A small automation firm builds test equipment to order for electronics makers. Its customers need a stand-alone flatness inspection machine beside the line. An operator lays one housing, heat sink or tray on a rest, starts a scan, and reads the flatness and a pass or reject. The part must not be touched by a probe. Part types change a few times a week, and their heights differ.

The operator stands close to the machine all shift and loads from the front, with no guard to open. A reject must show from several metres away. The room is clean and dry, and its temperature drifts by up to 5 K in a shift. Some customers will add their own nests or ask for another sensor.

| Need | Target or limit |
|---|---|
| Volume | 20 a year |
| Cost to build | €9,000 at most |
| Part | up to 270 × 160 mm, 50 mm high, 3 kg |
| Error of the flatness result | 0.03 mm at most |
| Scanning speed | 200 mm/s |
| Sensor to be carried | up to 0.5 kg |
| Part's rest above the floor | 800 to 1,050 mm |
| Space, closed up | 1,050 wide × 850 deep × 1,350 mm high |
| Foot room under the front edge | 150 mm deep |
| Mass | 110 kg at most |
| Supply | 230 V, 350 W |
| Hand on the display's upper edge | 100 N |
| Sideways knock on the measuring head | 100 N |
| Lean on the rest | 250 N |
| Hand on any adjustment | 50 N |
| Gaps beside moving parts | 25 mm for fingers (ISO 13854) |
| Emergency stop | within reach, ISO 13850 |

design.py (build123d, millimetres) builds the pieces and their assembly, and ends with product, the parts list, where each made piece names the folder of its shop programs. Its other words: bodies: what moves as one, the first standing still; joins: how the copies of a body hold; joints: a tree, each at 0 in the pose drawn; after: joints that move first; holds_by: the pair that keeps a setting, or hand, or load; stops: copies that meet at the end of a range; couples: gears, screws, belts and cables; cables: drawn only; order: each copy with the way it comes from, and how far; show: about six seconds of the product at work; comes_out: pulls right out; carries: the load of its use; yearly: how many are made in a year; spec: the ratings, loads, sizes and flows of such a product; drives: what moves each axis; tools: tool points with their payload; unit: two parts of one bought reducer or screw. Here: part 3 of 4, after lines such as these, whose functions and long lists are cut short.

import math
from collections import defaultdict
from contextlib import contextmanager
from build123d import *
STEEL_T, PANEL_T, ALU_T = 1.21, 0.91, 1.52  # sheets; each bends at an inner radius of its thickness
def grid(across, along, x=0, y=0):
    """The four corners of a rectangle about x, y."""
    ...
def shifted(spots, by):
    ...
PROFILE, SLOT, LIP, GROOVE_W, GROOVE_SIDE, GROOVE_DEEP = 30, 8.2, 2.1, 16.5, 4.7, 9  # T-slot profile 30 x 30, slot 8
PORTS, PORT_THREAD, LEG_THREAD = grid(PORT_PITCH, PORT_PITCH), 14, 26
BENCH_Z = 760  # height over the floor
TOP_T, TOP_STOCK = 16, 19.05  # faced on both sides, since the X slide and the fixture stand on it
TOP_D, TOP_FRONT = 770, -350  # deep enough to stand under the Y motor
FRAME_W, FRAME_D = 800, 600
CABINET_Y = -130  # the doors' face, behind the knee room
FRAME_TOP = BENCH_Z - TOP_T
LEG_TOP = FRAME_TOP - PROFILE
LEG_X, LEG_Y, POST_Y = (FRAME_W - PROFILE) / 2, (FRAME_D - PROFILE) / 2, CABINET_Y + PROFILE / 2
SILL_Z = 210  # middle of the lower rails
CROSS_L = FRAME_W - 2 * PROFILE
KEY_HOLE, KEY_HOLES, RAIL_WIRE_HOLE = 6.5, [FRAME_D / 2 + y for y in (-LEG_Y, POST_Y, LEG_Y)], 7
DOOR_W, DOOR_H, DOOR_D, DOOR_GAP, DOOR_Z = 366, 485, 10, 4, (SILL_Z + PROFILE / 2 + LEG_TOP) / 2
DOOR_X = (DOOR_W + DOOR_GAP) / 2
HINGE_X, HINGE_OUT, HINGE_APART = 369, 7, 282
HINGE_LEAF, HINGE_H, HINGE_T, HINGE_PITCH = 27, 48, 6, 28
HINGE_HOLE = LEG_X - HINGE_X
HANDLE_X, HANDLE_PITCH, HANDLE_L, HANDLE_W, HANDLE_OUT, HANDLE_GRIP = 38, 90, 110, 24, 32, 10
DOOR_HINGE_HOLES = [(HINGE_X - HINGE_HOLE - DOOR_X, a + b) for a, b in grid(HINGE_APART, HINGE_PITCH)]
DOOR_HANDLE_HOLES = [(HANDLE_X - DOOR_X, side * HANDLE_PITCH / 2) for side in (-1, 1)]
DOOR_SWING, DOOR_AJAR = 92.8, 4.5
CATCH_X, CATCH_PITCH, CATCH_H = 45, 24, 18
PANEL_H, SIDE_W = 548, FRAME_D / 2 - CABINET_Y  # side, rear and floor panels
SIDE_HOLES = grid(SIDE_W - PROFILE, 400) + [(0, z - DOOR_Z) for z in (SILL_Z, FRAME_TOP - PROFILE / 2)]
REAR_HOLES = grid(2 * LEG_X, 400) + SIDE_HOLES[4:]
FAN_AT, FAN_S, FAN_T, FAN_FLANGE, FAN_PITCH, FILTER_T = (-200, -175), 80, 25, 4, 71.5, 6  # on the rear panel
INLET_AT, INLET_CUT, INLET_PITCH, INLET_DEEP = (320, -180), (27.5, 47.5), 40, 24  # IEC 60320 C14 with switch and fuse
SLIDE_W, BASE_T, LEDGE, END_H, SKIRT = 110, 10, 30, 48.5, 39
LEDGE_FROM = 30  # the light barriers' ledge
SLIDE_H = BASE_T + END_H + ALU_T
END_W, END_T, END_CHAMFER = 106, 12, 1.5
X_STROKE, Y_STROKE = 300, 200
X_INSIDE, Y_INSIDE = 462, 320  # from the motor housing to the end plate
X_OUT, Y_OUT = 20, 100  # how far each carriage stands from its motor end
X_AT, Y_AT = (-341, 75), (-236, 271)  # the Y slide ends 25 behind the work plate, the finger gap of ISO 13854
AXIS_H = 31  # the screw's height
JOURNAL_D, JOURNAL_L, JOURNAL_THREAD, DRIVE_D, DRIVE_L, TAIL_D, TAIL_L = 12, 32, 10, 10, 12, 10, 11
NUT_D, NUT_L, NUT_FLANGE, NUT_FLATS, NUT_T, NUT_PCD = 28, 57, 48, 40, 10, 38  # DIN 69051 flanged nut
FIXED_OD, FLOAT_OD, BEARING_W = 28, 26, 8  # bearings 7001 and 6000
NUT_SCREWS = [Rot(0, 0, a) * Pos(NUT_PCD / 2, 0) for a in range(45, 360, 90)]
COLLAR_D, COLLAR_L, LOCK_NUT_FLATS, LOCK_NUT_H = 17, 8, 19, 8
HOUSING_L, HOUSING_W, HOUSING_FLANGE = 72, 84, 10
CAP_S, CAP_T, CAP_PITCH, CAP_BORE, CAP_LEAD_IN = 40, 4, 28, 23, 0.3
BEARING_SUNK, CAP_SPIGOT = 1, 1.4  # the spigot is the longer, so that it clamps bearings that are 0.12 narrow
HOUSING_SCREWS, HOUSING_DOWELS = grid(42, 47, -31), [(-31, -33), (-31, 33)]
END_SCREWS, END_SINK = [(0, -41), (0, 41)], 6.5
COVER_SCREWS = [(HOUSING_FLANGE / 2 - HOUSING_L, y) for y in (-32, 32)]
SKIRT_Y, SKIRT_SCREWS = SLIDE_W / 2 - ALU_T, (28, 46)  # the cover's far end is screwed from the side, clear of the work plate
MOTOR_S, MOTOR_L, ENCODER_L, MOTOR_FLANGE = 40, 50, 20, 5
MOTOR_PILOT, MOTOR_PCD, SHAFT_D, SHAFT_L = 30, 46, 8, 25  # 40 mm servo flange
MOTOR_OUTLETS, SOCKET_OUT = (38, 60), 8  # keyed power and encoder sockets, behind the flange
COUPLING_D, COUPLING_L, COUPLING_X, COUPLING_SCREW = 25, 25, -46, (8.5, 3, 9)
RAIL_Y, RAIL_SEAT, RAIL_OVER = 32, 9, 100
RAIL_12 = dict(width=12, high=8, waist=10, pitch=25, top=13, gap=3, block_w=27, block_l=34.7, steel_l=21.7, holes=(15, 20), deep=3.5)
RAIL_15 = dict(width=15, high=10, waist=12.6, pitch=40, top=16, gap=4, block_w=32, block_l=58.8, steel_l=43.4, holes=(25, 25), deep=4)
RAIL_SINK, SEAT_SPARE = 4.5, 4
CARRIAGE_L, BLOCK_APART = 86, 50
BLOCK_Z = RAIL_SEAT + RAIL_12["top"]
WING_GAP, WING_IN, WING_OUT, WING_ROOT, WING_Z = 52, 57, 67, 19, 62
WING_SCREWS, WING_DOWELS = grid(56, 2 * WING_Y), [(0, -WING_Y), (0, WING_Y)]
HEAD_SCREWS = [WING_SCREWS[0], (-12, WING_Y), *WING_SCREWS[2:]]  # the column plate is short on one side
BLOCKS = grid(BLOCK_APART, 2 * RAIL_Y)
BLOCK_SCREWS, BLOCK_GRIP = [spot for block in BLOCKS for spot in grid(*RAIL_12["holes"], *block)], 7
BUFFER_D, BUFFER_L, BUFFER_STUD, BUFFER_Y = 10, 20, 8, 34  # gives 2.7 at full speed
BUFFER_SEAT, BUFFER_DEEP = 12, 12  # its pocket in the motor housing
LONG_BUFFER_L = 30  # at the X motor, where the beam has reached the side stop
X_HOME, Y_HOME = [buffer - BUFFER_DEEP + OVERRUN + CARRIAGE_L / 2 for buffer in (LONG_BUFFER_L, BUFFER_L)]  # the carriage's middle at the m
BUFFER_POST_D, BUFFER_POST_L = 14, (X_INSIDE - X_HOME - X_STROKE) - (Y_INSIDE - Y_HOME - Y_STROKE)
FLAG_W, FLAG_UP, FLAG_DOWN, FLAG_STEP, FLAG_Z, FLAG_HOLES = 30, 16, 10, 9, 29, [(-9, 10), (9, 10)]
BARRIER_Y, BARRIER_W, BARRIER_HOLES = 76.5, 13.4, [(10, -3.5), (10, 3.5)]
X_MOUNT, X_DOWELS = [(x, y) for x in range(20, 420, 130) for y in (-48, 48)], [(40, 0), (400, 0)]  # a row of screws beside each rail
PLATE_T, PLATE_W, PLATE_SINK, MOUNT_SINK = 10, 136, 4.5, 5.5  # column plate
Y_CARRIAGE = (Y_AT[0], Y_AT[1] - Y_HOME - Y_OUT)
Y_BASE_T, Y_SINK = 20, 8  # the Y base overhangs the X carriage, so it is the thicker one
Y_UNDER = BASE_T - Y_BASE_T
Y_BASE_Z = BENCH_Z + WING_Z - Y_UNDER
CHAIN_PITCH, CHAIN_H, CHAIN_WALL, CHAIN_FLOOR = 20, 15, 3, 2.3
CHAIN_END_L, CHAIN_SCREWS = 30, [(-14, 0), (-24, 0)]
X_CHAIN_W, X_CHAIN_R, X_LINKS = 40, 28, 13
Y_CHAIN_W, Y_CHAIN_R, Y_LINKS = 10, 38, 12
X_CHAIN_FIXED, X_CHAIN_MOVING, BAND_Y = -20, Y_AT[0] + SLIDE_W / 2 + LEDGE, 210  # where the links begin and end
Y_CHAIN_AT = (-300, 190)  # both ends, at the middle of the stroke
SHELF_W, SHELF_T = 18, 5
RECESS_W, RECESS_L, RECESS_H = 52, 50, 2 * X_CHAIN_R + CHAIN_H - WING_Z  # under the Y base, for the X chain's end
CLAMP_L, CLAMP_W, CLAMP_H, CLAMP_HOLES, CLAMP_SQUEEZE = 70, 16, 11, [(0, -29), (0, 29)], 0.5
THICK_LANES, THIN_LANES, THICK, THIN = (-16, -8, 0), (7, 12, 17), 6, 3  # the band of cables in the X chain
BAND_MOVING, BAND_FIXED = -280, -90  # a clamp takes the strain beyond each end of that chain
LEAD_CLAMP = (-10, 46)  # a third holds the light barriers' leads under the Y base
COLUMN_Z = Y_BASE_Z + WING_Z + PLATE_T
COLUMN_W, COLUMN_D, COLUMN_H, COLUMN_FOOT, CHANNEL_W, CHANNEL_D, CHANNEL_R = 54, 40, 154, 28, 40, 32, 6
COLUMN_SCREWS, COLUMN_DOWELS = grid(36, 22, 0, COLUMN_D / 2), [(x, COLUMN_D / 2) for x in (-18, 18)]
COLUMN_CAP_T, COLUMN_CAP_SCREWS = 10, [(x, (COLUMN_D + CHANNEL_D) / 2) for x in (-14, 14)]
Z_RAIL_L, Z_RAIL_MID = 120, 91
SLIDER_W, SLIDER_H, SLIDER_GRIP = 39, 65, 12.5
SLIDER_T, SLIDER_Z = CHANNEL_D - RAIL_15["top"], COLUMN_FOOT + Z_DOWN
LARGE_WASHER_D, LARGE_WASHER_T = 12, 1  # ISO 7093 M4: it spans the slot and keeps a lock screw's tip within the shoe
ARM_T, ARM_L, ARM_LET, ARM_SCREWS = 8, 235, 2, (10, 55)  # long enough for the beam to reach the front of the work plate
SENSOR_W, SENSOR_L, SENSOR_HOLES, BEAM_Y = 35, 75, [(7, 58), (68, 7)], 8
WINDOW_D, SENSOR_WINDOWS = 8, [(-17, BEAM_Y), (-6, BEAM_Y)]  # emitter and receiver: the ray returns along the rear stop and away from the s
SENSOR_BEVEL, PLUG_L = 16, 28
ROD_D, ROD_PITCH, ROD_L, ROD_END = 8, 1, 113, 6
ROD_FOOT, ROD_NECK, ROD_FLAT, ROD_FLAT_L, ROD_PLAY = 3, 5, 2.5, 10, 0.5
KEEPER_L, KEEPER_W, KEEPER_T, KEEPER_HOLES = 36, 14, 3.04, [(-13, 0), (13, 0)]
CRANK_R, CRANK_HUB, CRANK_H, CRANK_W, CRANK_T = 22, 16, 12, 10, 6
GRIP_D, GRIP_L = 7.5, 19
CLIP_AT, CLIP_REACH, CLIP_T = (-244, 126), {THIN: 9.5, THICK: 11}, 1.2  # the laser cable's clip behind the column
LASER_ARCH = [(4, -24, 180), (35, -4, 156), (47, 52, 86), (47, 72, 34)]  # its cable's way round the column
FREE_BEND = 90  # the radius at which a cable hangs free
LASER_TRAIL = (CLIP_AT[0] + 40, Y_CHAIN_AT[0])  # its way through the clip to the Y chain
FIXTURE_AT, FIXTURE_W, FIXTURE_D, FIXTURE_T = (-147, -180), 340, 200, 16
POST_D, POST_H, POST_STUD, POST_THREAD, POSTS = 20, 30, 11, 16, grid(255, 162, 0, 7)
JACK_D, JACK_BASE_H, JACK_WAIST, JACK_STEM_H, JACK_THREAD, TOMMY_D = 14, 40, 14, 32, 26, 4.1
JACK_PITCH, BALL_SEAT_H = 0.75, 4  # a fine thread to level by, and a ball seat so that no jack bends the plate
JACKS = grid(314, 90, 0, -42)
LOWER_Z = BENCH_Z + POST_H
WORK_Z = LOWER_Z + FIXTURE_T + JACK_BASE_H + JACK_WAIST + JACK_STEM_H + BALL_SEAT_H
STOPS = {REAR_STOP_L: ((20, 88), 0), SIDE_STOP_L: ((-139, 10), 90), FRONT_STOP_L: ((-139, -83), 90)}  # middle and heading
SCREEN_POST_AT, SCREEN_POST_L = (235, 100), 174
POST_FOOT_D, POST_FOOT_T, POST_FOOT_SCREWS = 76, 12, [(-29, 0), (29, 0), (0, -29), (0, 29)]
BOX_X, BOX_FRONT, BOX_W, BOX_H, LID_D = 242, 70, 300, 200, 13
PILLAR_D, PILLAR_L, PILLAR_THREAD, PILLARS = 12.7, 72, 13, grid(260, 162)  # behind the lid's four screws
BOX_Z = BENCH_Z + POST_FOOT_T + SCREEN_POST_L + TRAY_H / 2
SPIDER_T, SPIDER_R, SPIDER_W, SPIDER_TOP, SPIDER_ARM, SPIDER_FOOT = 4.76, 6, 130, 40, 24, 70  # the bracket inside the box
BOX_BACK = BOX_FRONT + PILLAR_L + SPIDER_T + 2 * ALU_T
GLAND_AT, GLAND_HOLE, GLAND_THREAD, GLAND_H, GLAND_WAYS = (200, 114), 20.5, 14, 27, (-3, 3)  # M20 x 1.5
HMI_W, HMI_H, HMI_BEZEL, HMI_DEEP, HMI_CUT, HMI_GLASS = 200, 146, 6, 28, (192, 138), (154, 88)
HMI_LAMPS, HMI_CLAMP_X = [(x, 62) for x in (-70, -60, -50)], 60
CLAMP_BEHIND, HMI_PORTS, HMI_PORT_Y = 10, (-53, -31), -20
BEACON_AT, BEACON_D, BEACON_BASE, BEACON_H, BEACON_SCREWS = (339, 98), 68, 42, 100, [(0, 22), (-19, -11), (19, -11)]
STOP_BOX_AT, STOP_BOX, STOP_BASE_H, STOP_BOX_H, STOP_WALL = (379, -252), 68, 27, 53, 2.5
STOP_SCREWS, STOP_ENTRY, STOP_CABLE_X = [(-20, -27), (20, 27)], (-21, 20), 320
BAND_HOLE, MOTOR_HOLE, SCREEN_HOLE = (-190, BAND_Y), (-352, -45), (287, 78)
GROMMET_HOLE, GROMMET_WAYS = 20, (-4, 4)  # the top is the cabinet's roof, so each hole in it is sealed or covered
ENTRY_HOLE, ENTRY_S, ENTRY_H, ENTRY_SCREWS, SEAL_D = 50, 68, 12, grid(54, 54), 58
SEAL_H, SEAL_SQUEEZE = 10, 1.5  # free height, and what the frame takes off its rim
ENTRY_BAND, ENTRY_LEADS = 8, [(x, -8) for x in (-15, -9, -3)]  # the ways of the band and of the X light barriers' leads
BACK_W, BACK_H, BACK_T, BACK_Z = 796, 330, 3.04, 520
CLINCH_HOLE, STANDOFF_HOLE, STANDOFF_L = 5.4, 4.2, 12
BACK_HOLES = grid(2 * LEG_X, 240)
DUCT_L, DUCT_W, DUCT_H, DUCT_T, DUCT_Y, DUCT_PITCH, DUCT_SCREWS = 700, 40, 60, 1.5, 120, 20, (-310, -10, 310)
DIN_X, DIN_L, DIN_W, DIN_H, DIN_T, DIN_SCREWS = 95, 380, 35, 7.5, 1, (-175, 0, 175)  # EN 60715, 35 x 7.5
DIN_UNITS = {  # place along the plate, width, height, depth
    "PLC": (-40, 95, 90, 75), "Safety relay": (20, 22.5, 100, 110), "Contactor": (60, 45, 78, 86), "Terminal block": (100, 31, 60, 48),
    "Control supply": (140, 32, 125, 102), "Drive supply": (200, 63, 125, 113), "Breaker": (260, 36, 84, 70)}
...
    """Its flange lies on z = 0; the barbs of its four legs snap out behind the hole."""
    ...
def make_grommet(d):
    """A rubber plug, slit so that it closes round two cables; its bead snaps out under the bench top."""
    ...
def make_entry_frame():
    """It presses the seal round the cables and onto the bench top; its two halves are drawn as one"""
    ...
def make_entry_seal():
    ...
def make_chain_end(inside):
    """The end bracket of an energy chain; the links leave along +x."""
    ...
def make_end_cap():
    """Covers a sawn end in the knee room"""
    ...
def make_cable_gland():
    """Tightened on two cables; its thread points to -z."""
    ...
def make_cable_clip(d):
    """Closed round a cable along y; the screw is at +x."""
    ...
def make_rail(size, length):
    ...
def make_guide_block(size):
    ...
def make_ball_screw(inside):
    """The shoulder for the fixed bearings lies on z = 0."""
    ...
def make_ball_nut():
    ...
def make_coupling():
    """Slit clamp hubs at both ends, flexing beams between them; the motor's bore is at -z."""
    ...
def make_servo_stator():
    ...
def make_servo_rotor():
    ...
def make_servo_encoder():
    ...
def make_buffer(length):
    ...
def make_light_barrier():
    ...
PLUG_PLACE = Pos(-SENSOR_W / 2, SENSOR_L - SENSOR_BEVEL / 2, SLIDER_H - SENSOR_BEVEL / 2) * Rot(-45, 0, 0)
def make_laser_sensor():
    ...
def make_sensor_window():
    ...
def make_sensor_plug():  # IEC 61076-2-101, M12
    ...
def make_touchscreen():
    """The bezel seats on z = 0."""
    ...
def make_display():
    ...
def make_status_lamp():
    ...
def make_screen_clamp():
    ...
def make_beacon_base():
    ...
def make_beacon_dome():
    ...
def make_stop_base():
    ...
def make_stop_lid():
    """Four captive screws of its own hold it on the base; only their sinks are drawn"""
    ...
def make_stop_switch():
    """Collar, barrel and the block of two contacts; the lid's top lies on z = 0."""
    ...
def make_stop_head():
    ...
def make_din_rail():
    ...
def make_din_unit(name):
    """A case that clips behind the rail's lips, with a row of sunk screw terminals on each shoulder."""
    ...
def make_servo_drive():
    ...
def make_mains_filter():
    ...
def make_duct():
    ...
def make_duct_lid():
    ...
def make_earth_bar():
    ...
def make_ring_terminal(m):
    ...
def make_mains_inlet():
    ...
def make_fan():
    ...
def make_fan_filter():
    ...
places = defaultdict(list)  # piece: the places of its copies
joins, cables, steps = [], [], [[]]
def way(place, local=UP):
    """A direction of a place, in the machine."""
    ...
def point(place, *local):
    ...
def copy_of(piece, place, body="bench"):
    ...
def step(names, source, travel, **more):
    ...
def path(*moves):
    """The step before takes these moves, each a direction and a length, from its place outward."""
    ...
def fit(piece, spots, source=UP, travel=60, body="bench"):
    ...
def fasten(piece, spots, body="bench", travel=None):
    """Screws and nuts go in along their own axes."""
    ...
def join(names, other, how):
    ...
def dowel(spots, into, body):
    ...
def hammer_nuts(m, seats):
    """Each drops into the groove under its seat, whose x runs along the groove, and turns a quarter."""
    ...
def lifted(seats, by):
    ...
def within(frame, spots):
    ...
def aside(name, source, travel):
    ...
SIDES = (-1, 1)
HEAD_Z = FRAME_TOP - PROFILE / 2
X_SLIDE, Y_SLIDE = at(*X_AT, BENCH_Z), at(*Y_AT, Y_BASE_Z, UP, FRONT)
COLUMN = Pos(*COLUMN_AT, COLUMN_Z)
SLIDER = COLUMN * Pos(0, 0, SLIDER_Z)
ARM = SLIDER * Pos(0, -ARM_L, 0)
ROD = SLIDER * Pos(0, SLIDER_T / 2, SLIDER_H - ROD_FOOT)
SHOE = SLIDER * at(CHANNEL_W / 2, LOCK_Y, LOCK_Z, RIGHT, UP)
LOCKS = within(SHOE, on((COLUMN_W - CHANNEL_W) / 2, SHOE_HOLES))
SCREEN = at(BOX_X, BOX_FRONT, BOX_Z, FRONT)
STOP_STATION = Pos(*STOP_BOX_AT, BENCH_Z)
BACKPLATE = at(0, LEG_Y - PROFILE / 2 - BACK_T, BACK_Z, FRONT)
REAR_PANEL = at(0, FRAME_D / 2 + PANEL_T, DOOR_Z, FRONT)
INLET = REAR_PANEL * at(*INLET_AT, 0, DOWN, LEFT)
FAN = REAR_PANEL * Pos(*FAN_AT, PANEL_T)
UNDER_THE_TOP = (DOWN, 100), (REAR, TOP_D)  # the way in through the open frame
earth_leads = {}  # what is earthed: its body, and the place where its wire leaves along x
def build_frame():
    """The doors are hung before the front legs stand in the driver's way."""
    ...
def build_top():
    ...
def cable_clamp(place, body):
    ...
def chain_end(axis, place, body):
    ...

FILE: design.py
def build_slide(axis, frame, home, stroke, inside, out, fixed):
    """One ball-screw slide on the body that is named fixed."""
    moving, turning = f"{axis.lower()} carriage", f"{axis.lower()} screw"
    ahead, behind, beside = way(frame, RIGHT), way(frame, LEFT), way(frame, REAR)
    middle, end = frame * Pos(home + out, 0, 0), frame * Pos(inside + END_T / 2, 0, BASE_T)

    def axial(x, y=0):
        return frame * at(x, y, AXIS_H, RIGHT)

    def bearing(kind, x):
        return [copy_of(f"{kind} bearing outer ring", axial(x), fixed), copy_of(f"{kind} bearing inner ring", axial(x), turning)]

    with aside(f"{axis} slide base", UP, 60):
        base, = fit(f"{axis} base", [frame], body=fixed)
        dowel(within(frame, on(BASE_T, HOUSING_DOWELS)), base, fixed)
        if axis == "Y":
            cable_clamp(frame * at(*LEAD_CLAMP, Y_UNDER, DOWN, FRONT), fixed)
            cable_clamp(at(BAND_MOVING, BAND_Y, Y_BASE_Z + Y_UNDER, DOWN, LEFT), fixed)
            chain_end("X", at(X_CHAIN_MOVING, BAND_Y, Y_BASE_Z + Y_UNDER + RECESS_H, DOWN), fixed)
            chain_end("Y", at(*Y_CHAIN_AT, Y_BASE_Z + Y_UNDER + SHELF_T, UP, REAR), fixed)
    screw, sink, mount = ("Cap screw M5x12", MOUNT_SINK, X_MOUNT) if axis == "X" else ("Cap screw M4x20", Y_SINK, Y_MOUNT)
    fasten(screw, within(frame, on(BASE_T - sink, mount)), fixed)
    fit(f"{axis} rail", [frame * Pos(home + stroke / 2, s * RAIL_Y, RAIL_SEAT) for s in SIDES], body=fixed)
    fasten("Cap screw M3x8", within(frame, on(RAIL_SEAT + RAIL_12["high"] - RAIL_SINK, rail_screws(home, stroke))), fixed)
    fit(f"{axis} guide block", within(middle, on(RAIL_SEAT, BLOCKS)), ahead, inside, moving)
    carriage, = fit("Carriage", [middle], body=moving)
    fasten("Cap screw M3x10", within(middle, on(BLOCK_Z + BLOCK_GRIP, BLOCK_SCREWS)), moving)

    with aside(f"{axis} motor housing", UP, 60):
        fit("Motor housing", [frame * Pos(0, 0, BASE_T)], body=fixed)
        for k in (2, 1):
            step(bearing("Fixed", -BEARING_SUNK - k * BEARING_W), ahead, 30)
        cap = axial(CAP_SPIGOT - BEARING_SUNK)
        fit("Bearing cap", [cap], ahead, 20, fixed)
        fasten("Flat screw M4x12", within(cap, on(CAP_T, grid(CAP_PITCH, CAP_PITCH))), fixed)
        fit("Long buffer" if axis == "X" else "Buffer", [axial(-BUFFER_DEEP, BUFFER_Y)], ahead, 30, fixed)
    fasten("Cap screw M4x50", within(frame, on(BASE_T + END_H - END_SINK, HOUSING_SCREWS)), fixed)

    nut_face = axial(home + out + CARRIAGE_L / 2)
    screw, _ = step([copy_of(f"{axis} ball screw", axial(-BEARING_SUNK), turning), copy_of(f"{axis} ball nut", nut_face, moving)], ahead, home + out + CARRIAGE_L + 10)
    fasten("Cap screw M5x20", lifted(within(nut_face, NUT_SCREWS), NUT_T), moving)
    collar_x = -BEARING_SUNK - 2 * BEARING_W - COLLAR_L
    fit("Bearing collar", [axial(collar_x)], behind, HOUSING_L, turning)
    fit("Bearing nut", [frame * at(collar_x, 0, AXIS_H, LEFT)], behind, HOUSING_L, turning)
    step(bearing("Floating", inside), ahead, 20)
    join(fit("Circlip", [axial(inside + BEARING_W)], ahead, 10, turning), screw, "snap")
    with aside(f"{axis} end plate", ahead, 90):
        fit("End plate", [end], body=fixed)
        seat = frame * at(inside, BUFFER_Y, AXIS_H, LEFT)
        if axis == "X":
            fit("Buffer post", [seat], behind, 20, fixed)
            seat = seat * Pos(0, 0, BUFFER_POST_L)
        fit("Buffer", [seat], behind, 20, fixed)
    fasten("Cap screw M4x50", within(end, on(END_H - END_SINK, END_SCREWS)), fixed)

    coupling, = fit("Coupling", [axial(COUPLING_X)], behind, 50, turning)
    flange = axial(-HOUSING_L)
    _, _, rotor = step([copy_of("Servo stator", flange, fixed), copy_of("Servo encoder", flange, fixed), copy_of("Servo rotor", flange, turning)], behind, 40)
    fasten("Cap screw M4x12", [flange * Rot(0, 0, a) * at(MOTOR_PCD / 2, 0, -MOTOR_FLANGE, DOWN) for a in (45, 225)], fixed, 80)
    fasten("Cap screw M3x10", [axial(COUPLING_X) * at(*COUPLING_SCREW[:2], s * COUPLING_SCREW[2], REAR) for s in SIDES], turning, 40)
    join([screw, rotor], coupling, "clamp")

    seats = within(frame, on(BASE_T, barriers(home, stroke)))
    fit("Light barrier", seats, beside, 20, fixed)
    fasten("Button screw M3x8", [seat * spot for seat in seats for spot in on(3, BARRIER_HOLES)], fixed)
    fit("Lead clip", [frame * at(x, y + CLIP_REACH[THIN], BASE_T, UP, FRONT) for x, y in lead_clips(home, stroke)], beside, 20, fixed)
    fasten("Button screw M4x8", within(frame, on(BASE_T + 2 * CLIP_T, lead_clips(home, stroke))), fixed)
    flag = middle * at(0, WING_OUT, FLAG_Z, REAR, LEFT)
    fit("Flag", [flag], UP, 50, moving)
    fasten("Button screw M3x6", within(flag, on(STEEL_T, FLAG_HOLES)), moving)
    fit(f"{axis} cover", [frame * at((inside + END_T - HOUSING_L) / 2, 0, SLIDE_H, DOWN)], body=fixed)
    fasten("Button screw M3x8", within(frame, on(SLIDE_H, COVER_SCREWS)), fixed)
    fasten("Button screw M3x6", [end * at(0, SLIDE_W / 2, z - BASE_T, REAR) for z in SKIRT_SCREWS], fixed)
    dowel(within(middle, on(WING_Z, WING_DOWELS)), carriage, moving)


def build_stage():
    """Every thread of the stage gets medium threadlocker, but for the height screw, its locks and the covers' screws."""
    dowel(on(BENCH_Z, shifted(X_DOWELS, X_AT)), "Bench top-1", "bench")
    build_slide("X", X_SLIDE, X_HOME, X_STROKE, X_INSIDE, X_OUT, "bench")
    cable_clamp(Pos(BAND_FIXED, BAND_Y, BENCH_Z), "bench")
    chain_end("X", Pos(X_CHAIN_FIXED, BAND_Y, BENCH_Z), "bench")
    build_slide("Y", Y_SLIDE, Y_HOME, Y_STROKE, Y_INSIDE, Y_OUT, "x carriage")
    with aside("measuring head", UP, 40):
        build_head()
    fasten("Cap screw M4x12", within(Y_SLIDE * Pos(Y_HOME + Y_OUT, 0), on(WING_Z + PLATE_T - PLATE_SINK, HEAD_SCREWS)), "y carriage")


def build_head():
    body = "y carriage"
    plate, = fit("Column plate", [Pos(*Y_CARRIAGE, COLUMN_Z - PLATE_T)], body=body)
    dowel(within(COLUMN, on(0, COLUMN_DOWELS)), plate, body)
    fit("Cable clip", [at(*CLIP_AT, COLUMN_Z, UP, FRONT)], body=body)
    fasten("Button screw M4x8", on(COLUMN_Z + 2 * CLIP_T, [CLIP_SCREW]), body)
    chain_end("Y", at(*Y_CHAIN_AT, COLUMN_Z, UP, REAR), body)
    fit("Column", [COLUMN], body=body)
    fasten("Cap screw M5x12", within(COLUMN, on(MOUNT_SINK - PLATE_T, COLUMN_SCREWS, DOWN)), body)
    rail = COLUMN * at(0, CHANNEL_D, Z_RAIL_MID, FRONT, UP)
    fit("Z rail", [rail], FRONT, 40, body)
    fasten("Cap screw M3x12", [rail * Pos(x, 0, RAIL_15["high"] - RAIL_SINK) for x in rail_holes(RAIL_15, Z_RAIL_L)], body)
    fit("Z guide block", [SLIDER * at(0, CHANNEL_D, SLIDER_H / 2, FRONT, UP)], UP, 90, "head")
    keeper = ROD * Pos(0, 0, ROD_FOOT)
    with aside("slider", FRONT, 40):
        fit("Slider", [SLIDER], body="head")
        fit("Lock shoe", [SHOE], RIGHT, 10, "head")
        fit("Height screw", [ROD], body="height screw")
        fit("Keeper", [keeper], FRONT, 20, "head")
        fasten("Cap screw M3x8", within(keeper, on(KEEPER_T, KEEPER_HOLES)), "head")
        fit("Arm", [ARM], FRONT, 20, "head")
        fasten("Cap screw M4x20", [SLIDER * at(ARM_T / 2, SLIDER_T - PLATE_SINK, z, REAR) for z in ARM_SCREWS], "head")
    fasten("Cap screw M3x16", [SLIDER * at(x, SLIDER_T - SLIDER_GRIP, z, FRONT) for x, z in grid(*RAIL_15["holes"], 0, SLIDER_H / 2)], "head")
    # The nut is bonded into the cap on the bench, and the two are wound down the screw together
    cap, = fit("Column cap", [COLUMN * Pos(0, 0, COLUMN_H)], UP, ROD_L, body)
    join(fit("Height nut", [COLUMN * Pos(0, SLIDER_T / 2, COLUMN_H + COLUMN_CAP_T)], UP, ROD_L, body), cap, "glue")
    fasten("Cap screw M4x20", within(COLUMN, on(COLUMN_H + COLUMN_CAP_T, COLUMN_CAP_SCREWS)), body)
    crank = ROD * Pos(0, 0, ROD_L - CRANK_H)
    fit("Crank", [crank], UP, 20, "height screw")
    fasten("Set screw M3x5", [crank * at(0, ROD_FLAT + 5, CRANK_H / 2, REAR)], "height screw")
    fit("Crank grip", [crank * Pos(0, -CRANK_R, CRANK_H)], UP, 20, "height screw")
    fasten("Cap screw M4x25", [crank * Pos(0, -CRANK_R, CRANK_H + GRIP_L)], "height screw")
    for lock, name in zip(LOCKS, ("lower lock", "upper lock")):
        fasten("Large washer M4", [lock], name, 10)
        fasten("Lock screw", lifted([lock], LARGE_WASHER_T), name, 20)
    step([copy_of("Laser sensor", ARM, "head"), *[copy_of("Sensor window", ARM * spot, "head") for spot in on(1.5, SENSOR_WINDOWS)]], LEFT, 30)
    fasten("Cap screw M4x40", [ARM * at(1 - SENSOR_W, y, z, LEFT) for y, z in SENSOR_HOLES], "head")
    fasten("Sensor plug", [ARM * PLUG_PLACE], "head", 20)


def build_fixture():
    frame, deck = Pos(*FIXTURE_AT, 0), LOWER_Z + FIXTURE_T
    with aside("fixture stand", FRONT, FIXTURE_D):
        fit("Lower plate", [frame * Pos(0, 0, LOWER_Z)])
        fit("Fixture post", within(frame, on(LOWER_Z, POSTS, DOWN)), DOWN, 20)
        fit("Jack base", within(frame, on(deck, JACKS)), UP, 20)
        fit("Jack nut", within(frame, on(deck + JACK_BASE_H, JACKS)), UP, 20)
        fit("Jack stem", within(frame, on(deck + JACK_BASE_H + JACK_WAIST, JACKS)), UP, 30)
    for seat in within(frame, on(FRAME_TOP, POSTS, DOWN)):
        for piece, lift in (("Toothed washer M8", 0), ("Cap screw M8x30", TOOTHED_T[8])):  # the teeth bond the fixture to the earthed top
            fit(piece, lifted([seat], lift))
            path(UNDER_THE_TOP[0], (REAR if seat.position.Y > CABINET_Y else FRONT, TOP_D))
    fit("Ball seat", within(frame, on(WORK_Z - BALL_SEAT_H, JACKS)), UP, 20)
    with aside("work plate", FRONT, FIXTURE_D):
        fit("Work plate", [frame * Pos(0, 0, WORK_Z)])
        for piece, (middle, heading) in zip(("Rear stop", "Side stop", "Front stop"), STOPS.values()):
            fit(piece, [frame * Pos(*middle, WORK_Z + FIXTURE_T) * Rot(0, 0, heading)])
        fasten("Cap screw M4x20", within(frame, on(WORK_Z + PLATE_SINK, STOP_SCREW_SPOTS, DOWN)))
    fasten("Cap screw M5x25", within(frame, on(WORK_Z + FIXTURE_T - MOUNT_SINK, JACKS)))

def build_controls():
    foot, floor = Pos(*SCREEN_POST_AT, BENCH_Z), POST_FOOT_T + SCREEN_POST_L
    with aside("screen post", UP, 30):
        fit("Post foot", [foot])
        fit("Screen post", [foot * Pos(0, 0, POST_FOOT_T)])
        fasten("Cap screw M4x16", within(foot, on(PLATE_SINK, PORTS, DOWN)))
    fasten("Cap screw M5x16", within(foot, on(POST_FOOT_T - MOUNT_SINK, POST_FOOT_SCREWS)))
    tray = at(BOX_X, BOX_BACK, BOX_Z, FRONT)
    fit("Screen box", [tray])
    fit("Screen bracket", lifted([tray], ALU_T), FRONT, 90)
    fasten("Cap screw M4x16", within(foot, on(floor + ALU_T + SPIDER_T, PORTS)))
    gland = Pos(*GLAND_AT, BENCH_Z + floor)  # its dome nut stands inside the box
    fit("Cable gland", lifted([gland], ALU_T + SPIDER_T))
    path((UP, 20), (FRONT, 60))
    fit("Gland nut", [gland * at(0, 0, 0, DOWN, REAR)], DOWN, 20)
    fit("Lid pillar", within(tray, on(ALU_T + SPIDER_T, PILLARS)), FRONT, 90)
    fasten("Button screw M6x16", within(tray, on(0, PILLARS, DOWN)))
    with aside("screen lid", FRONT, 60):
        fit("Screen lid", [SCREEN * at(0, 0, 0, DOWN)])
        screen, *bonded = step([copy_of("Touchscreen", SCREEN), copy_of("Display", SCREEN * Pos(0, 0, HMI_BEZEL - 3)),
                                *[copy_of("Status lamp", SCREEN * spot) for spot in on(HMI_BEZEL, HMI_LAMPS)]], FRONT, 60)
        join(bonded, screen, "glue")
        for s in SIDES:
            clamps = [SCREEN * at(x * HMI_CLAMP_X, s * (HMI_CUT[1] / 2 + 6.5), -CLAMP_BEHIND, DOWN, (-s, 0, 0)) for x in SIDES]
            join(fit("Screen clamp", clamps, (0, 0, s), 8), screen, "clamp")
            fasten("Cap screw M4x16", lifted(clamps, 16 + ALU_T - CLAMP_BEHIND))
    fasten("Button screw M6x12", within(SCREEN, on(0, PILLARS)))

    beacon = Pos(*BEACON_AT, BENCH_Z)
    step([copy_of("Beacon base", beacon), copy_of("Beacon dome", beacon * Pos(0, 0, BEACON_BASE))], FRONT, 120)
    for piece, under in (("Washer M4", TOP_T), ("Cap screw M4x25", TOP_T + WASHER_T)):
        fit(piece, within(beacon, on(-under, BEACON_SCREWS, DOWN)))
        path(*UNDER_THE_TOP)
    fit("Stop box base", [STOP_STATION])
    fasten("Cap screw M4x10", within(STOP_STATION, on(STOP_WALL, STOP_SCREWS)), travel=40)
    lid = STOP_STATION * Pos(0, 0, STOP_BOX_H)
    step([copy_of("Stop box lid", STOP_STATION), copy_of("Stop switch", lid), copy_of("Stop head", lid, "stop button")], UP, 50)


def earthed(piece, place, stud, name, body="bench"):
    """A steel panel gets its stud before it is painted and fitted; a nut holds the ring terminal."""
    panel, = fit(piece, [place], body=body)
    join(fit("Earth stud", [place * stud], way(place), 20, body), panel, "weld")
    for fitting, lift in (("Ring terminal M4", 1), ("Toothed washer M4", 1 + RING_T), ("Nut M4", 1 + RING_T + TOOTHED_T[4])):
        fit(fitting, lifted([place * stud], lift), way(place), 20, body)
    earth_leads[name] = body, place * stud * Pos(RING_REACH[4], 0, 3)


def panel_seats(panel, holes):
    """Seats on the frame behind a panel's holes: four on the legs, the rest on the rails."""
    return [panel * at(x, y, PANEL_T, DOWN, REAR if k < 4 else RIGHT) for k, (x, y) in enumerate(holes)]


def build_cabinet():
    seats = [BACKPLATE * at(x, y, -BACK_T, UP, REAR) for x, y in BACK_HOLES]
    hammer_nuts(5, seats)
    with aside("backplate", RIGHT, FRAME_W):
        build_backplate()
    path((FRONT, 20), (RIGHT, FRAME_W + 50))
    fasten("Button screw M5x10", lifted(seats, BACK_T))

    seats = panel_seats(REAR_PANEL, REAR_HOLES)
    hammer_nuts(5, seats)
    with aside("rear", REAR, 60):
        earthed("Rear panel", REAR_PANEL, at(90, -200, PANEL_T, UP, LEFT), "rear")
        ears = [(s * INLET_PITCH / 2, 0) for s in SIDES]
        fit("Mains inlet", [INLET], REAR, 40)
        fasten("Flat screw M3x8", within(INLET, on(3, ears)))
        fasten("Nut M3", within(INLET, on(-PANEL_T, ears, DOWN)), travel=40)
        fit("Fan filter", [FAN * at(0, 0, -PANEL_T, DOWN)], REAR, 20)
        fit("Fan", [FAN], FRONT, 40)
        fasten("Cap screw M4x40", within(FAN, on(-PANEL_T - FILTER_T, grid(FAN_PITCH, FAN_PITCH), DOWN)))
        fasten("Lock nut M4", within(FAN, on(FAN_T, grid(FAN_PITCH, FAN_PITCH))), travel=20)
    fasten("Button screw M5x8", lifted(seats, PANEL_T))
    for s, name in zip(SIDES, ("left", "right")):
        panel = at(s * (FRAME_W / 2 + PANEL_T), CABINET_Y + SIDE_W / 2, DOOR_Z, (-s, 0, 0), (0, -s, 0))
        seats = panel_seats(panel, SIDE_HOLES)
        hammer_nuts(5, seats)
        with aside(f"{name} side", (s, 0, 0), 60):
            earthed("Side panel", panel, at(0, -190, PANEL_T, UP, (-s, 0, 0)), f"{name} side")
        fasten("Button screw M5x8", lifted(seats, PANEL_T))


def build_backplate():
    def screwed(piece, spot, holes, grip, screw="Button screw M4x8"):
        names = fit(piece, [BACKPLATE * Pos(*spot)], FRONT, 30)
        fasten(screw, within(BACKPLATE, on(grip, shifted(holes, spot))))
        return names[0]

    plate, = fit("Backplate", [BACKPLATE])
    # The sheet flows into a knurl and an undercut of each, which holds more than a press fit
    join(fit("Clinch nut", within(BACKPLATE, on(-BACK_T, BACK_M4, DOWN)), REAR, 10), plate, "press")
    join(fit("Standoff", within(BACKPLATE, on(-BACK_T, BACK_M3)), REAR, 20), plate, "press")
    rail = screwed("DIN rail", (DIN_X, 0), [(x, 0) for x in DIN_SCREWS], DIN_T)
    for x in DRIVE_X:
        screwed("Servo drive", (x, 0), DRIVE_HOLES, TAB_T)
    screwed("Mains filter", (FILTER_X, 0), FILTER_HOLES, TAB_T)
    screwed("Earth bar", (0, EARTH_Y), [(x, 0) for x in EARTH_SCREWS], EARTH_T, "Cap screw M4x16")
    screwed("Interface board", (BOARD_X, 0, BOARD_LIFT), BOARD_HOLES, BOARD_LIFT + BOARD_T, "Button screw M3x6")
    for name, (x, *_) in DIN_UNITS.items():
        join(fit(name, [BACKPLATE * Pos(x, 0)], FRONT, 30), rail, "snap")
    for s in SIDES:
        duct = screwed("Duct", (0, s * DUCT_Y), [(x, 0) for x in DUCT_SCREWS], DUCT_T)
        join(fit("Duct lid", [BACKPLATE * Pos(0, s * DUCT_Y, DUCT_H)], FRONT, 20), duct, "snap")


def build_door(s, body):
    catch = Pos(s * CATCH_X, POST_Y, LEG_TOP)
    seats = [catch * at(x * CATCH_PITCH / 2, 0, 0, DOWN) for x in SIDES]
    hammer_nuts(4, seats)
    fit("Magnetic catch", [catch], DOWN, 20)
    fasten("Cap screw M4x25", lifted(seats, CATCH_H))
    pin = Pos(s * HINGE_X, CABINET_Y - HINGE_OUT, DOOR_Z)
    ajar = pin * Rot(0, 0, s * DOOR_AJAR) * pin.inverse()
    hinges = [pin * at(0, 0, k * HINGE_APART / 2, FRONT, (s, 0, 0)) for k in SIDES]
    seats = [hinge * at(HINGE_HOLE, k * HINGE_PITCH / 2, -HINGE_OUT, UP, REAR) for hinge in hinges for k in SIDES]
    hammer_nuts(5, seats)
    door = ajar * at(s * DOOR_X, CABINET_Y, DOOR_Z, REAR, (s, 0, 0))
    with aside(body, FRONT, 240):
        earthed("Door", door, at(DOOR_W / 2 - 70, 0, STEEL_T), body, body)
        for hinge in hinges:
            step([copy_of("Hinge frame leaf", hinge), copy_of("Hinge door leaf", ajar * hinge, body)], way(door, DOWN), 20)
        fasten("Flat screw M5x16", within(door, on(-HINGE_T, DOOR_HINGE_HOLES, DOWN)), body)
        fasten("Lock nut M5", within(door, on(STEEL_T, DOOR_HINGE_HOLES)), body, 20)
        fit("Handle", [door * at(HANDLE_X - DOOR_X, 0, 0, DOWN)], way(door, DOWN), 20, body)
        fasten("Cap screw M6x20", within(door, on(-HANDLE_GRIP, DOOR_HANDLE_HOLES, DOWN)), body, 50)
        fasten("Lock nut M6", within(door, on(STEEL_T, DOOR_HANDLE_HOLES)), body, 20)
    fasten("Flat screw M5x12", lifted(seats, HINGE_T))


# ================================================================ cables
def cable(d, finish, *runs, bend=4.5):
    """A cable along the corners of runs, each a body and its points; a corner is rounded to its fourth number, or to bend diameters."""
    owners = [body for body, spots in runs for _ in spots]
    corners = [Vector(spot[:3]) for _, spots in runs for spot in spots]
    radii = [(*spot, bend * d)[3] for _, spots in runs for spot in spots]
    legs = [b - a for a, b in zip(corners, corners[1:])]
    cut = [0, *[radius * math.tan(math.radians(a.get_angle(b)) / 2) for a, b, radius in zip(legs, legs[1:], radii[1:])], 0]
    room = [min(1, 0.98 * leg.length / (a + b or 1)) for leg, a, b in zip(legs, cut, cut[1:])]
    through = [(owners[0], corners[0], legs[0])]
    for k in range(1, len(legs)):
        reach = cut[k] * min(room[k - 1], room[k])
        through.append((owners[k], corners[k] - legs[k - 1].normalized() * reach, legs[k - 1]))
        if reach > 0.1:
            through.append((owners[k], corners[k] + legs[k].normalized() * reach, legs[k]))
    through.append((owners[-1], corners[-1], legs[-1]))
    cables.append({"d": d, "finish": finish, "through": [[body, [round(c, 2) for c in spot], [round(c, 4) for c in leg.normalized()]] for body, spot, leg in through]})


def on_backplate(*spots):
    return [point(BACKPLATE, *spot) for spot in spots]


def terminal(name, side, deep, shift=0):
    """The way out of a terminal on top of (side 1) or under a unit."""
    x, _, high, _ = {**DIN_UNITS, "filter": (FILTER_X, *FILTER_SIZE), "x drive": (DRIVE_X[0], *DRIVE_SIZE), "y drive": (DRIVE_X[1], *DRIVE_SIZE)}[name]
    return [(x + shift, side * high / 2, deep)]


def socket(name, deep):
    """The way out of a socket of the interface board."""
    x, y = SOCKETS[name]
    return [(BOARD_X + x, y, BOARD_LIFT + BOARD_T), (BOARD_X + x, y, deep)]


def ducted(d, finish, side, start, end, lane=0):
    y = side * (DUCT_Y + lane)
    cable(d, finish, ("bench", on_backplate(*start, (start[-1][0], y, start[-1][2]), (end[-1][0], y, end[-1][2]), *end[::-1])))


def dropped(x, y, end):
    """From a hole in the bench top down to a terminal."""
    return [(x, y, FRAME_TOP - 22), *on_backplate((end[-1][0], DUCT_Y + 40, end[-1][2]), *end[::-1])]


def drive_port(axis, k):
    deep = DRIVE_SIZE[2] + 10
    return [(DRIVE_X[axis], DRIVE_PORTS[k], deep), (DRIVE_X[axis], DRIVE_PORTS[k], deep + 42 - 10 * k)]


def x_chain(lane):
    """The way through the X chain, from its moving end; the bend rolls half as far as the carriage, and is drawn riding with it"""
    y, lower = BAND_Y + lane, BENCH_Z + CHAIN_H / 2
    upper, far = lower + 2 * X_CHAIN_R, (X_CHAIN_MOVING + X_CHAIN_FIXED + X_LINKS * CHAIN_PITCH - math.pi * X_CHAIN_R) / 2 + X_CHAIN_R
    return ("x carriage", [(X_CHAIN_MOVING - CHAIN_H / 2, y, upper), (far, y, upper, X_CHAIN_R), (far, y, lower, X_CHAIN_R)]), ("bench", [(X_CHAIN_FIXED - CHAIN_H / 2, y, lower)])


def y_chain():
    """The way through the Y chain, from its moving end; the bend is drawn standing at its rearmost place"""
    (x, y), lower, upper = Y_CHAIN_AT, Y_BASE_Z + Y_UNDER + SHELF_T + CHAIN_H / 2, COLUMN_Z + CHAIN_H / 2
    far = y + (Y_OUT + Y_LINKS * CHAIN_PITCH - math.pi * Y_CHAIN_R) / 2 + Y_CHAIN_R
    return ("y carriage", [(x, y - CHAIN_H / 2, upper)]), ("x carriage", [(x, far, upper, Y_CHAIN_R), (x, far, lower, Y_CHAIN_R), (x, y - CHAIN_H / 2, lower)])


def banded(d, finish, lane, end, *runs):
    """On through the clamp under the Y base, the X chain, the bench's clamp and the cable entry."""
    x, y, under, arch = BAND_HOLE[0] + ENTRY_BAND, BAND_Y + lane, Y_BASE_Z + Y_UNDER - d / 2, BENCH_Z + SEAL_H + 4 * THICK
    cable(d, finish, *runs, ("x carriage", [(X_CHAIN_MOVING - RECESS_L + 5, y, under)]), *x_chain(lane),
          ("bench", [*[(BAND_FIXED - s * CLAMP_W, y, BENCH_Z + d / 2) for s in SIDES], (x + 45, y, arch), (x, y, arch), *dropped(x, y, end)]), bend=4 * THICK / d)


def barrier_lead(frame, home, stroke, k, out):
    """From a light barrier to a line beside the slide; the far one's lead runs back through the clips first."""
    x, side, z = barriers(home, stroke)[k][0], BARRIER_Y + BARRIER_W / 2, BASE_T + CLIP_T + THIN / 2
    spots = [(x, side), (x, out)]
    if k == 2:
        (first, y), (last, _) = shifted(lead_clips(home, stroke), (0, CLIP_REACH[THIN]))
        spots[1:] = [(x, side + 22), (first + 12, y), (last - 12, y), (last - 45, out)]
    return [point(frame, *spot, z) for spot in spots]


def lay_cables():
    black, grey, white, red, green = "black rubber", "grey plastic", "white plastic", "red plastic", "#6aa825 plastic"
    for runs in (y_chain(), *[x_chain(k * (X_CHAIN_W + 2 * CHAIN_WALL - CHAIN_H) / 4) for k in range(-2, 3)]):
        cable(CHAIN_H, "black plastic", *runs)
    under, loop_x = Y_BASE_Z + Y_UNDER - THICK / 2, Y_CHAIN_AT[0] - 50
    loop_y, shelf_z = Y_CHAIN_AT[1] - CHAIN_END_L - 28, Y_BASE_Z + Y_UNDER + SHELF_T + CHAIN_H / 2
    clip_z = COLUMN_Z + CLIP_T + THICK / 2
    arch = [(*point(ARM * PLUG_PLACE, 0, 0, z), FREE_BEND) for z in (PLUG_L, PLUG_L + 22)] + [(*point(COLUMN, *spot), FREE_BEND) for spot in LASER_ARCH]
    banded(THICK, black, THICK_LANES[0], socket("laser", 42), ("head", arch[:2]),
           ("y carriage", [*arch[2:], *[(x, CLIP_AT[1], clip_z) for x in LASER_TRAIL]]), *y_chain(),
           ("x carriage", [(Y_CHAIN_AT[0], loop_y, shelf_z), (loop_x, loop_y, shelf_z), (loop_x, BAND_Y + THICK_LANES[0], under)]))
    for k, behind in enumerate(MOTOR_OUTLETS):
        outlet = (-HOUSING_L - behind, -MOTOR_S / 2 - SOCKET_OUT, AXIS_H)
        x, y, z = point(X_SLIDE, *outlet)
        hole = (MOTOR_HOLE[0], MOTOR_HOLE[1] - GROMMET_WAYS[k])
        cable(THICK, black, ("bench", [(x, y, z), (x, y - 30 - 8 * k, z), (*hole, z), *dropped(*hole, drive_port(0, k))]))
        x, y, z = point(Y_SLIDE, *outlet)
        lane, side = THICK_LANES[2 - k], Y_CHAIN_AT[0] - 22 - 8 * k
        banded(THICK, black, lane, drive_port(1, k), ("x carriage", [(x, y, z), (side, y, z), (side, y - 70, under), (side, BAND_Y + lane, under)]))
    for k, name in enumerate(("-", " home", "+")):
        x, y = shifted(ENTRY_LEADS, BAND_HOLE)[k]
        lead, z = barrier_lead(X_SLIDE, X_HOME, X_STROKE, k, BARRIER_Y + 20), BENCH_Z + ENTRY_H + 18
        cable(THIN, grey, ("bench", [*lead, (x, lead[-1][1], z), (x, y, z), *dropped(x, y, socket("x" + name, 32))]), bend=4)
        out, lane = BARRIER_Y + 23 + 4 * k, THIN_LANES[2 - k]
        clamped = [point(Y_SLIDE, LEAD_CLAMP[0] - THIN_LANES[k], y, Y_UNDER - THIN / 2) for y in (out, LEAD_CLAMP[1] - CLAMP_W)]
        turn = [(BAND_MOVING - 26 - 4 * k, y, clamped[0][2]) for y in (clamped[0][1], BAND_Y + lane)]
        over_chain = [point(Y_SLIDE, LEDGE_FROM + 10, out, BASE_T)] if k == 2 else []
        banded(THIN, grey, lane, socket("y" + name, 42), ("x carriage", [*barrier_lead(Y_SLIDE, Y_HOME, Y_STROKE, k, out), *over_chain, *clamped, *turn]))
    for k, end in enumerate((socket("screen", 40), terminal("PLC", 1, 48, 20))):
        x, y, z = point(SCREEN, HMI_PORTS[k], HMI_PORT_Y, -HMI_DEEP - 6)
        twin, hole = GLAND_WAYS[k], (SCREEN_HOLE[0] + GROMMET_WAYS[k], SCREEN_HOLE[1])
        swing = [(GLAND_AT[0] + twin, GLAND_AT[1], BOX_Z - BOX_H / 2 + dz) for dz in (GLAND_H + 14, -25)]
        swing += [(SCREEN_POST_AT[0] - 15 + twin, SCREEN_HOLE[1] - 12, BENCH_Z + 115, FREE_BEND), (*hole, BENCH_Z + 40, FREE_BEND)]
        cable(5, white, ("bench", [(x, y, z), (x, y, z - 8), *swing, *dropped(*hole, end)]))
    cable(4, grey, ("bench", [(*BEACON_AT, BENCH_Z), *dropped(*BEACON_AT, socket("beacon", 52))]))
    x, y, z = point(STOP_STATION, *STOP_ENTRY, 0)
    cable(5, "yellow plastic", ("bench", [(x + 7, y - 2, z + STOP_BOX_H - 32), (x, y, z + 6), (x, y, HEAD_Z - 10), (STOP_CABLE_X, y + 50, HEAD_Z), (STOP_CABLE_X, POST_Y + 60, HEAD_Z),
                                         *dropped(0, 0, terminal("Safety relay", 1, 50))[1:]]))

    x, y, z = point(INLET, 0, 14, -INLET_DEEP)
    end = on_backplate(*terminal("filter", -1, 20))[0]
    cable(6, black, ("bench", [(x, y, z), (x, end[1], z), end]))
    ducted(5, black, 1, terminal("filter", 1, 20), terminal("Breaker", 1, 20))
    ducted(5, black, -1, terminal("Breaker", -1, 20), terminal("Drive supply", -1, 20))
    ducted(5, black, -1, terminal("Breaker", -1, 30), terminal("Control supply", -1, 30))
    ducted(5, red, 1, terminal("Drive supply", 1, 20), terminal("Contactor", 1, 20))
    ducted(4, red, -1, terminal("Contactor", -1, 34), terminal("Terminal block", -1, 34))
    for name, deep, shift in (("x drive", 16, -20), ("y drive", 24, -40)):
        ducted(5, red, -1, terminal("Terminal block", -1, deep), terminal(name, -1, deep), 8)
        ducted(5, grey, 1, terminal("PLC", 1, deep, shift), terminal(name, 1, deep), 8)
    ducted(4, "blue plastic", 1, terminal("Control supply", 1, 51), socket("supply", 51), 10)
    ducted(6, grey, -1, socket("plc", 40), terminal("PLC", -1, 40, -20), 6)
    ducted(4, "blue plastic", -1, socket("relay", 50), terminal("Safety relay", -1, 50))
    ducted(4, grey, 1, terminal("Safety relay", 1, 30), terminal("Contactor", 1, 30))
    ducted(4, grey, 1, terminal("Safety relay", 1, 38), terminal("PLC", 1, 38))
    x, y, z = point(FAN, 0, 0, FAN_T)
    lead = on_backplate(*socket("fan", 34))
    cable(4, "blue plastic", ("bench", [*lead, (x, lead[1][1], z), (x, y, z)]))

    earth_leads["inlet"] = "bench", INLET * at(0, -11.5, -INLET_DEEP, REAR, DOWN)
    for k, name in enumerate(("frame", "x drive", "left side", "y drive", "left door", "top", "floor", "right door", "right side",
                              "Control supply", "rear", "Drive supply", "inlet", "filter")):
        x = (k - (EARTH_WAYS - 1) / 2) * EARTH_PITCH
        if name not in earth_leads:  # a unit on the backplate: round the bar and through the lower duct to its earth terminal
            deep = 26 if name == "filter" else 44
            ducted(3, green, -1, [(x, EARTH_Y - 5, EARTH_T / 2), (x, EARTH_Y - 25, EARTH_T / 2), (x, EARTH_Y - 25, deep)], terminal(name, -1, deep), 6 - k)
            continue
        body, ring = earth_leads[name]
        lead = [point(ring, 0, 0, 0), point(ring, 16, 0, 0)]
        if name == "top":
            lead += [point(ring, 50, 0, down) for down in (58, 428)]
        elif "door" in name:
            lead.append(point(ring, 16, 0, 38))
        slack = [(math.copysign(CROSS_L / 2 - 40, lead[0][0]), CABINET_Y + 110, SILL_Z + 50)] if "door" in name else []
        cable(3, green, (body, lead), ("bench", slack + on_backplate((x, EARTH_Y - 55, EARTH_T / 2), (x, EARTH_Y - 5, EARTH_T / 2))))


def copies(piece, shape):
    return [place * shape for place in places[piece]]


if __name__ == "__main__":
    build_frame()
    build_top()
    build_stage()
    build_fixture()
    build_controls()
    build_cabinet()
    lay_cables()
    assembly = Compound(children=[
        *copies("Leg", make_leg()),  # Leg
        *copies("Top side rail", make_top_side_rail()),  # Top side rail
        *copies("Cross rail", make_cross_rail()),  # Cross rail
        *copies("Door head rail", make_door_head_rail()),  # Door head rail
        *copies("Knee rail", make_knee_rail()),  # Knee rail
        *copies("Cabinet rail", make_cabinet_rail()),  # Cabinet rail
        *copies("Bench top", make_bench_top()),  # Bench top
        *copies("Door", make_door()),  # Door
        *copies("Side panel", make_side_panel()),  # Side panel
        *copies("Rear panel", make_rear_panel()),  # Rear panel
        *copies("Floor panel", make_floor_panel()),  # Floor panel
        *copies("Backplate", make_backplate()),  # Backplate
        *copies("Interface board", make_interface_board()),  # Interface board
        *copies("X base", make_x_base()),  # X base
        *copies("Y base", make_y_base()),  # Y base
        *copies("X cover", make_x_cover()),  # X cover
        *copies("Y cover", make_y_cover()),  # Y cover
        *copies("Motor housing", make_motor_housing()),  # Motor housing
        *copies("End plate", make_end_plate()),  # End plate
        *copies("Bearing cap", make_bearing_cap()),  # Bearing cap
        *copies("Bearing collar", make_bearing_collar()),  # Bearing collar
        *copies("Carriage", make_carriage()),  # Carriage
        *copies("Flag", make_flag()),  # Flag
        *copies("Buffer post", make_buffer_post()),  # Buffer post
        *copies("Cable clamp", make_cable_clamp()),  # Cable clamp
        *copies("Column plate", make_column_plate()),  # Column plate
        *copies("Column", make_column()),  # Column
        *copies("Column cap", make_column_cap()),  # Column cap
        *copies("Slider", make_slider()),  # Slider
        *copies("Lock shoe", make_lock_shoe()),  # Lock shoe
        *copies("Arm", make_arm()),  # Arm
        *copies("Keeper", make_keeper()),  # Keeper
        *copies("Height screw", make_height_screw()),  # Height screw
        *copies("Height nut", make_height_nut()),  # Height nut
        *copies("Crank", make_crank()),  # Crank
        *copies("Crank grip", make_crank_grip()),  # Crank grip
        *copies("Fixture post", make_fixture_post()),  # Fixture post
        *copies("Lower plate", make_lower_plate()),  # Lower plate
        *copies("Jack base", make_jack_base()),  # Jack base
        *copies("Jack stem", make_jack_stem()),  # Jack stem
        *copies("Work plate", make_work_plate()),  # Work plate
        *copies("Rear stop", make_rear_stop()),  # Rear stop
        *copies("Side stop", make_side_stop()),  # Side stop
        *copies("Front stop", make_front_stop()),  # Front stop
        *copies("Post foot", make_post_foot()),  # Post foot
        *copies("Screen post", make_screen_post()),  # Screen post
        *copies("Screen box", make_screen_box()),  # Screen box
        *copies("Screen lid", make_screen_lid()),  # Screen lid
        *copies("Screen bracket", make_screen_bracket()),  # Screen bracket
        *copies("Lid pillar", make_lid_pillar()),  # Lid pillar
        *copies("X rail", make_rail(RAIL_12, X_STROKE + RAIL_OVER)),  # X rail
        *copies("X guide block", make_guide_block(RAIL_12)),  # X guide block
        *copies("X ball screw", make_ball_screw(X_INSIDE)),  # X ball screw
        *copies("X ball nut", make_ball_nut()),  # X ball nut
        *copies("Y rail", make_rail(RAIL_12, Y_STROKE + RAIL_OVER)),  # Y rail
        *copies("Y guide block", make_guide_block(RAIL_12)),  # Y guide block
        *copies("Y ball screw", make_ball_screw(Y_INSIDE)),  # Y ball screw
        *copies("Y ball nut", make_ball_nut()),  # Y ball nut
        *copies("Z rail", make_rail(RAIL_15, Z_RAIL_L)),  # Z rail
        *copies("Z guide block", make_guide_block(RAIL_15)),  # Z guide block
        *copies("Fixed bearing outer ring", make_ring(17.2, FIXED_OD, BEARING_W)),  # Fixed bearing outer ring
        *copies("Fixed bearing inner ring", make_ring(JOURNAL_D, 17.1, BEARING_W)),  # Fixed bearing inner ring
        *copies("Floating bearing outer ring", make_ring(15.5, FLOAT_OD, BEARING_W)),  # Floating bearing outer ring
        *copies("Floating bearing inner ring", make_ring(TAIL_D, 15.1, BEARING_W)),  # Floating bearing inner ring
        *copies("Bearing nut", make_bearing_nut()),  # Bearing nut
        *copies("Servo stator", make_servo_stator()),  # Servo stator
        *copies("Servo encoder", make_servo_encoder()),  # Servo encoder
        *copies("Servo rotor", make_servo_rotor()),  # Servo rotor
        *copies("Coupling", make_coupling()),  # Coupling
        *copies("Circlip", make_circlip()),  # Circlip
        *copies("Buffer", make_buffer(BUFFER_L)),  # Buffer
        *copies("Long buffer", make_buffer(LONG_BUFFER_L)),  # Long buffer
        *copies("X chain end", make_chain_end(X_CHAIN_W)),  # X chain end
        *copies("Y chain end", make_chain_end(Y_CHAIN_W)),  # Y chain end
        *copies("Light barrier", make_light_barrier()),  # Light barrier
        *copies("Laser sensor", make_laser_sensor()),  # Laser sensor
        *copies("Sensor window", make_sensor_window()),  # Sensor window
        *copies("Sensor plug", make_sensor_plug()),  # Sensor plug
        *copies("Cable clip", make_cable_clip(THICK)),  # Cable clip
        *copies("Lead clip", make_cable_clip(THIN)),  # Lead clip
        *copies("Touchscreen", make_touchscreen()),  # Touchscreen
        *copies("Display", make_display()),  # Display
        *copies("Status lamp", make_status_lamp()),  # Status lamp
        *copies("Screen clamp", make_screen_clamp()),  # Screen clamp
        *copies("Cable gland", make_cable_gland()),  # Cable gland
        *copies("Gland nut", make_nut(20, 26, 6)),  # Gland nut
        *copies("Beacon base", make_beacon_base()),  # Beacon base
        *copies("Beacon dome", make_beacon_dome()),  # Beacon dome
        *copies("Stop switch", make_stop_switch()),  # Stop switch
        *copies("Stop head", make_stop_head()),  # Stop head
        *copies("Corner bracket", make_corner_bracket()),  # Corner bracket
        *copies("Levelling foot", make_levelling_foot()),  # Levelling foot
        *copies("Handle", make_handle()),  # Handle
        *copies("DIN rail", make_din_rail()),  # DIN rail
        *copies("Servo drive", make_servo_drive()),  # Servo drive
        *copies("Mains filter", make_mains_filter()),  # Mains filter
        *copies("Duct", make_duct()),  # Duct
        *copies("Duct lid", make_duct_lid()),  # Duct lid
        *copies("Earth bar", make_earth_bar()),  # Earth bar
        *copies("Ring terminal M4", make_ring_terminal(4)),  # Ring terminal M4
        *copies("Ring terminal M6", make_ring_terminal(6)),  # Ring terminal M6
        *copies("Standoff", make_ring(3, STANDOFF_HOLE, STANDOFF_L)),  # Standoff
        *copies("Clinch nut", make_clinch_nut()),  # Clinch nut
        *copies("Mains inlet", make_mains_inlet()),  # Mains inlet
        *copies("Fan", make_fan()),  # Fan
        *copies("Fan filter", make_fan_filter()),  # Fan filter
        *copies("Dowel", make_dowel()),  # Dowel
        *copies("Stop box base", make_stop_base()),  # Stop box base
        *copies("Stop box lid", make_stop_lid()),  # Stop box lid
        *copies("Hinge frame leaf", hinge_leaf(1)),  # Hinge frame leaf
        *copies("Hinge door leaf", hinge_leaf(-1)),  # Hinge door leaf
        *copies("Magnetic catch", make_catch()),  # Magnetic catch
        *copies("Entry frame", make_entry_frame()),  # Entry frame
        *copies("Entry seal", make_entry_seal()),  # Entry seal
        *copies("Motor grommet", make_grommet(THICK)),  # Motor grommet
        *copies("Screen grommet", make_grommet(5)),  # Screen grommet
        *copies("Rail bush", make_cable_bush(RAIL_WIRE_HOLE, PROFILE - GROOVE_DEEP, 0.8)),  # Rail bush
        *copies("End cap", make_end_cap()),  # End cap

        *copies("Earth stud", make_weld_stud()),  # Earth stud
        *copies("PLC", make_din_unit("PLC")),  # PLC
        *copies("Safety relay", make_din_unit("Safety relay")),  # Safety relay
        *copies("Contactor", make_din_unit("Contactor")),  # Contactor
        *copies("Terminal block", make_din_unit("Terminal block")),  # Terminal block
        *copies("Control supply", make_din_unit("Control supply")),  # Control supply
        *copies("Drive supply", make_din_unit("Drive supply")),  # Drive supply
        *copies("Breaker", make_din_unit("Breaker")),  # Breaker
        *copies("Cap screw M3x8", make_cap_screw(3, 8)),  # Cap screw M3x8
        *copies("Cap screw M3x10", make_cap_screw(3, 10)),  # Cap screw M3x10
        *copies("Cap screw M3x12", make_cap_screw(3, 12)),  # Cap screw M3x12
        *copies("Cap screw M3x16", make_cap_screw(3, 16)),  # Cap screw M3x16
        *copies("Cap screw M4x10", make_cap_screw(4, 10)),  # Cap screw M4x10
        *copies("Cap screw M4x12", make_cap_screw(4, 12)),  # Cap screw M4x12
        *copies("Cap screw M4x16", make_cap_screw(4, 16)),  # Cap screw M4x16
        *copies("Cap screw M4x20", make_cap_screw(4, 20)),  # Cap screw M4x20
        *copies("Cap screw M4x25", make_cap_screw(4, 25)),  # Cap screw M4x25
        *copies("Cap screw M4x40", make_cap_screw(4, 40)),  # Cap screw M4x40
        *copies("Cap screw M4x50", make_cap_screw(4, 50)),  # Cap screw M4x50
        *copies("Cap screw M5x12", make_cap_screw(5, 12)),  # Cap screw M5x12
        *copies("Cap screw M5x16", make_cap_screw(5, 16)),  # Cap screw M5x16
        *copies("Cap screw M5x20", make_cap_screw(5, 20)),  # Cap screw M5x20
        *copies("Cap screw M5x25", make_cap_screw(5, 25)),  # Cap screw M5x25
        *copies("Cap screw M6x12", make_cap_screw(6, 12)),  # Cap screw M6x12
        *copies("Cap screw M6x16", make_cap_screw(6, 16)),  # Cap screw M6x16
        *copies("Cap screw M6x20", make_cap_screw(6, 20)),  # Cap screw M6x20
        *copies("Cap screw M8x30", make_cap_screw(8, 30)),  # Cap screw M8x30
        *copies("Button screw M3x6", make_button_screw(3, 6)),  # Button screw M3x6
        *copies("Button screw M3x8", make_button_screw(3, 8)),  # Button screw M3x8
        *copies("Button screw M4x8", make_button_screw(4, 8)),  # Button screw M4x8
        *copies("Button screw M5x8", make_button_screw(5, 8)),  # Button screw M5x8
        *copies("Button screw M5x10", make_button_screw(5, 10)),  # Button screw M5x10
        *copies("Button screw M6x8", make_button_screw(6, 8)),  # Button screw M6x8
        *copies("Button screw M6x12", make_button_screw(6, 12)),  # Button screw M6x12
        *copies("Button screw M6x16", make_button_screw(6, 16)),  # Button screw M6x16
        *copies("Button screw M8x20", make_button_screw(8, 20)),  # Button screw M8x20
        *copies("Flat screw M3x8", make_flat_screw(3, 8)),  # Flat screw M3x8
        *copies("Flat screw M4x12", make_flat_screw(4, 12)),  # Flat screw M4x12
        *copies("Flat screw M5x12", make_flat_screw(5, 12)),  # Flat screw M5x12
        *copies("Flat screw M5x16", make_flat_screw(5, 16)),  # Flat screw M5x16
        *copies("Set screw M3x5", make_set_screw()),  # Set screw M3x5
        *copies("Lock screw", make_cap_screw(4, 12)),  # Lock screw
        *copies("Hammer nut M4", make_hammer_nut(4)),  # Hammer nut M4
        *copies("Hammer nut M5", make_hammer_nut(5)),  # Hammer nut M5
        *copies("Hammer nut M6", make_hammer_nut(6)),  # Hammer nut M6
        *copies("Nut M3", make_nut(3, 5.5, 2.4)),  # Nut M3
        *copies("Nut M4", make_nut(4, 7, 3.2)),  # Nut M4
        *copies("Lock nut M4", make_nylon_nut(4, 7, 3.2, 5)),  # Lock nut M4
        *copies("Lock nut M5", make_nylon_nut(5, 8, 4.7, 6.2)),  # Lock nut M5
        *copies("Lock nut M6", make_nylon_nut(6, 10, 5.2, 7)),  # Lock nut M6
        *copies("Thin nut M8", make_nut(8, 13, 4)),  # Thin nut M8
        *copies("Jack nut", make_nut(8, 13, 4)),  # Jack nut
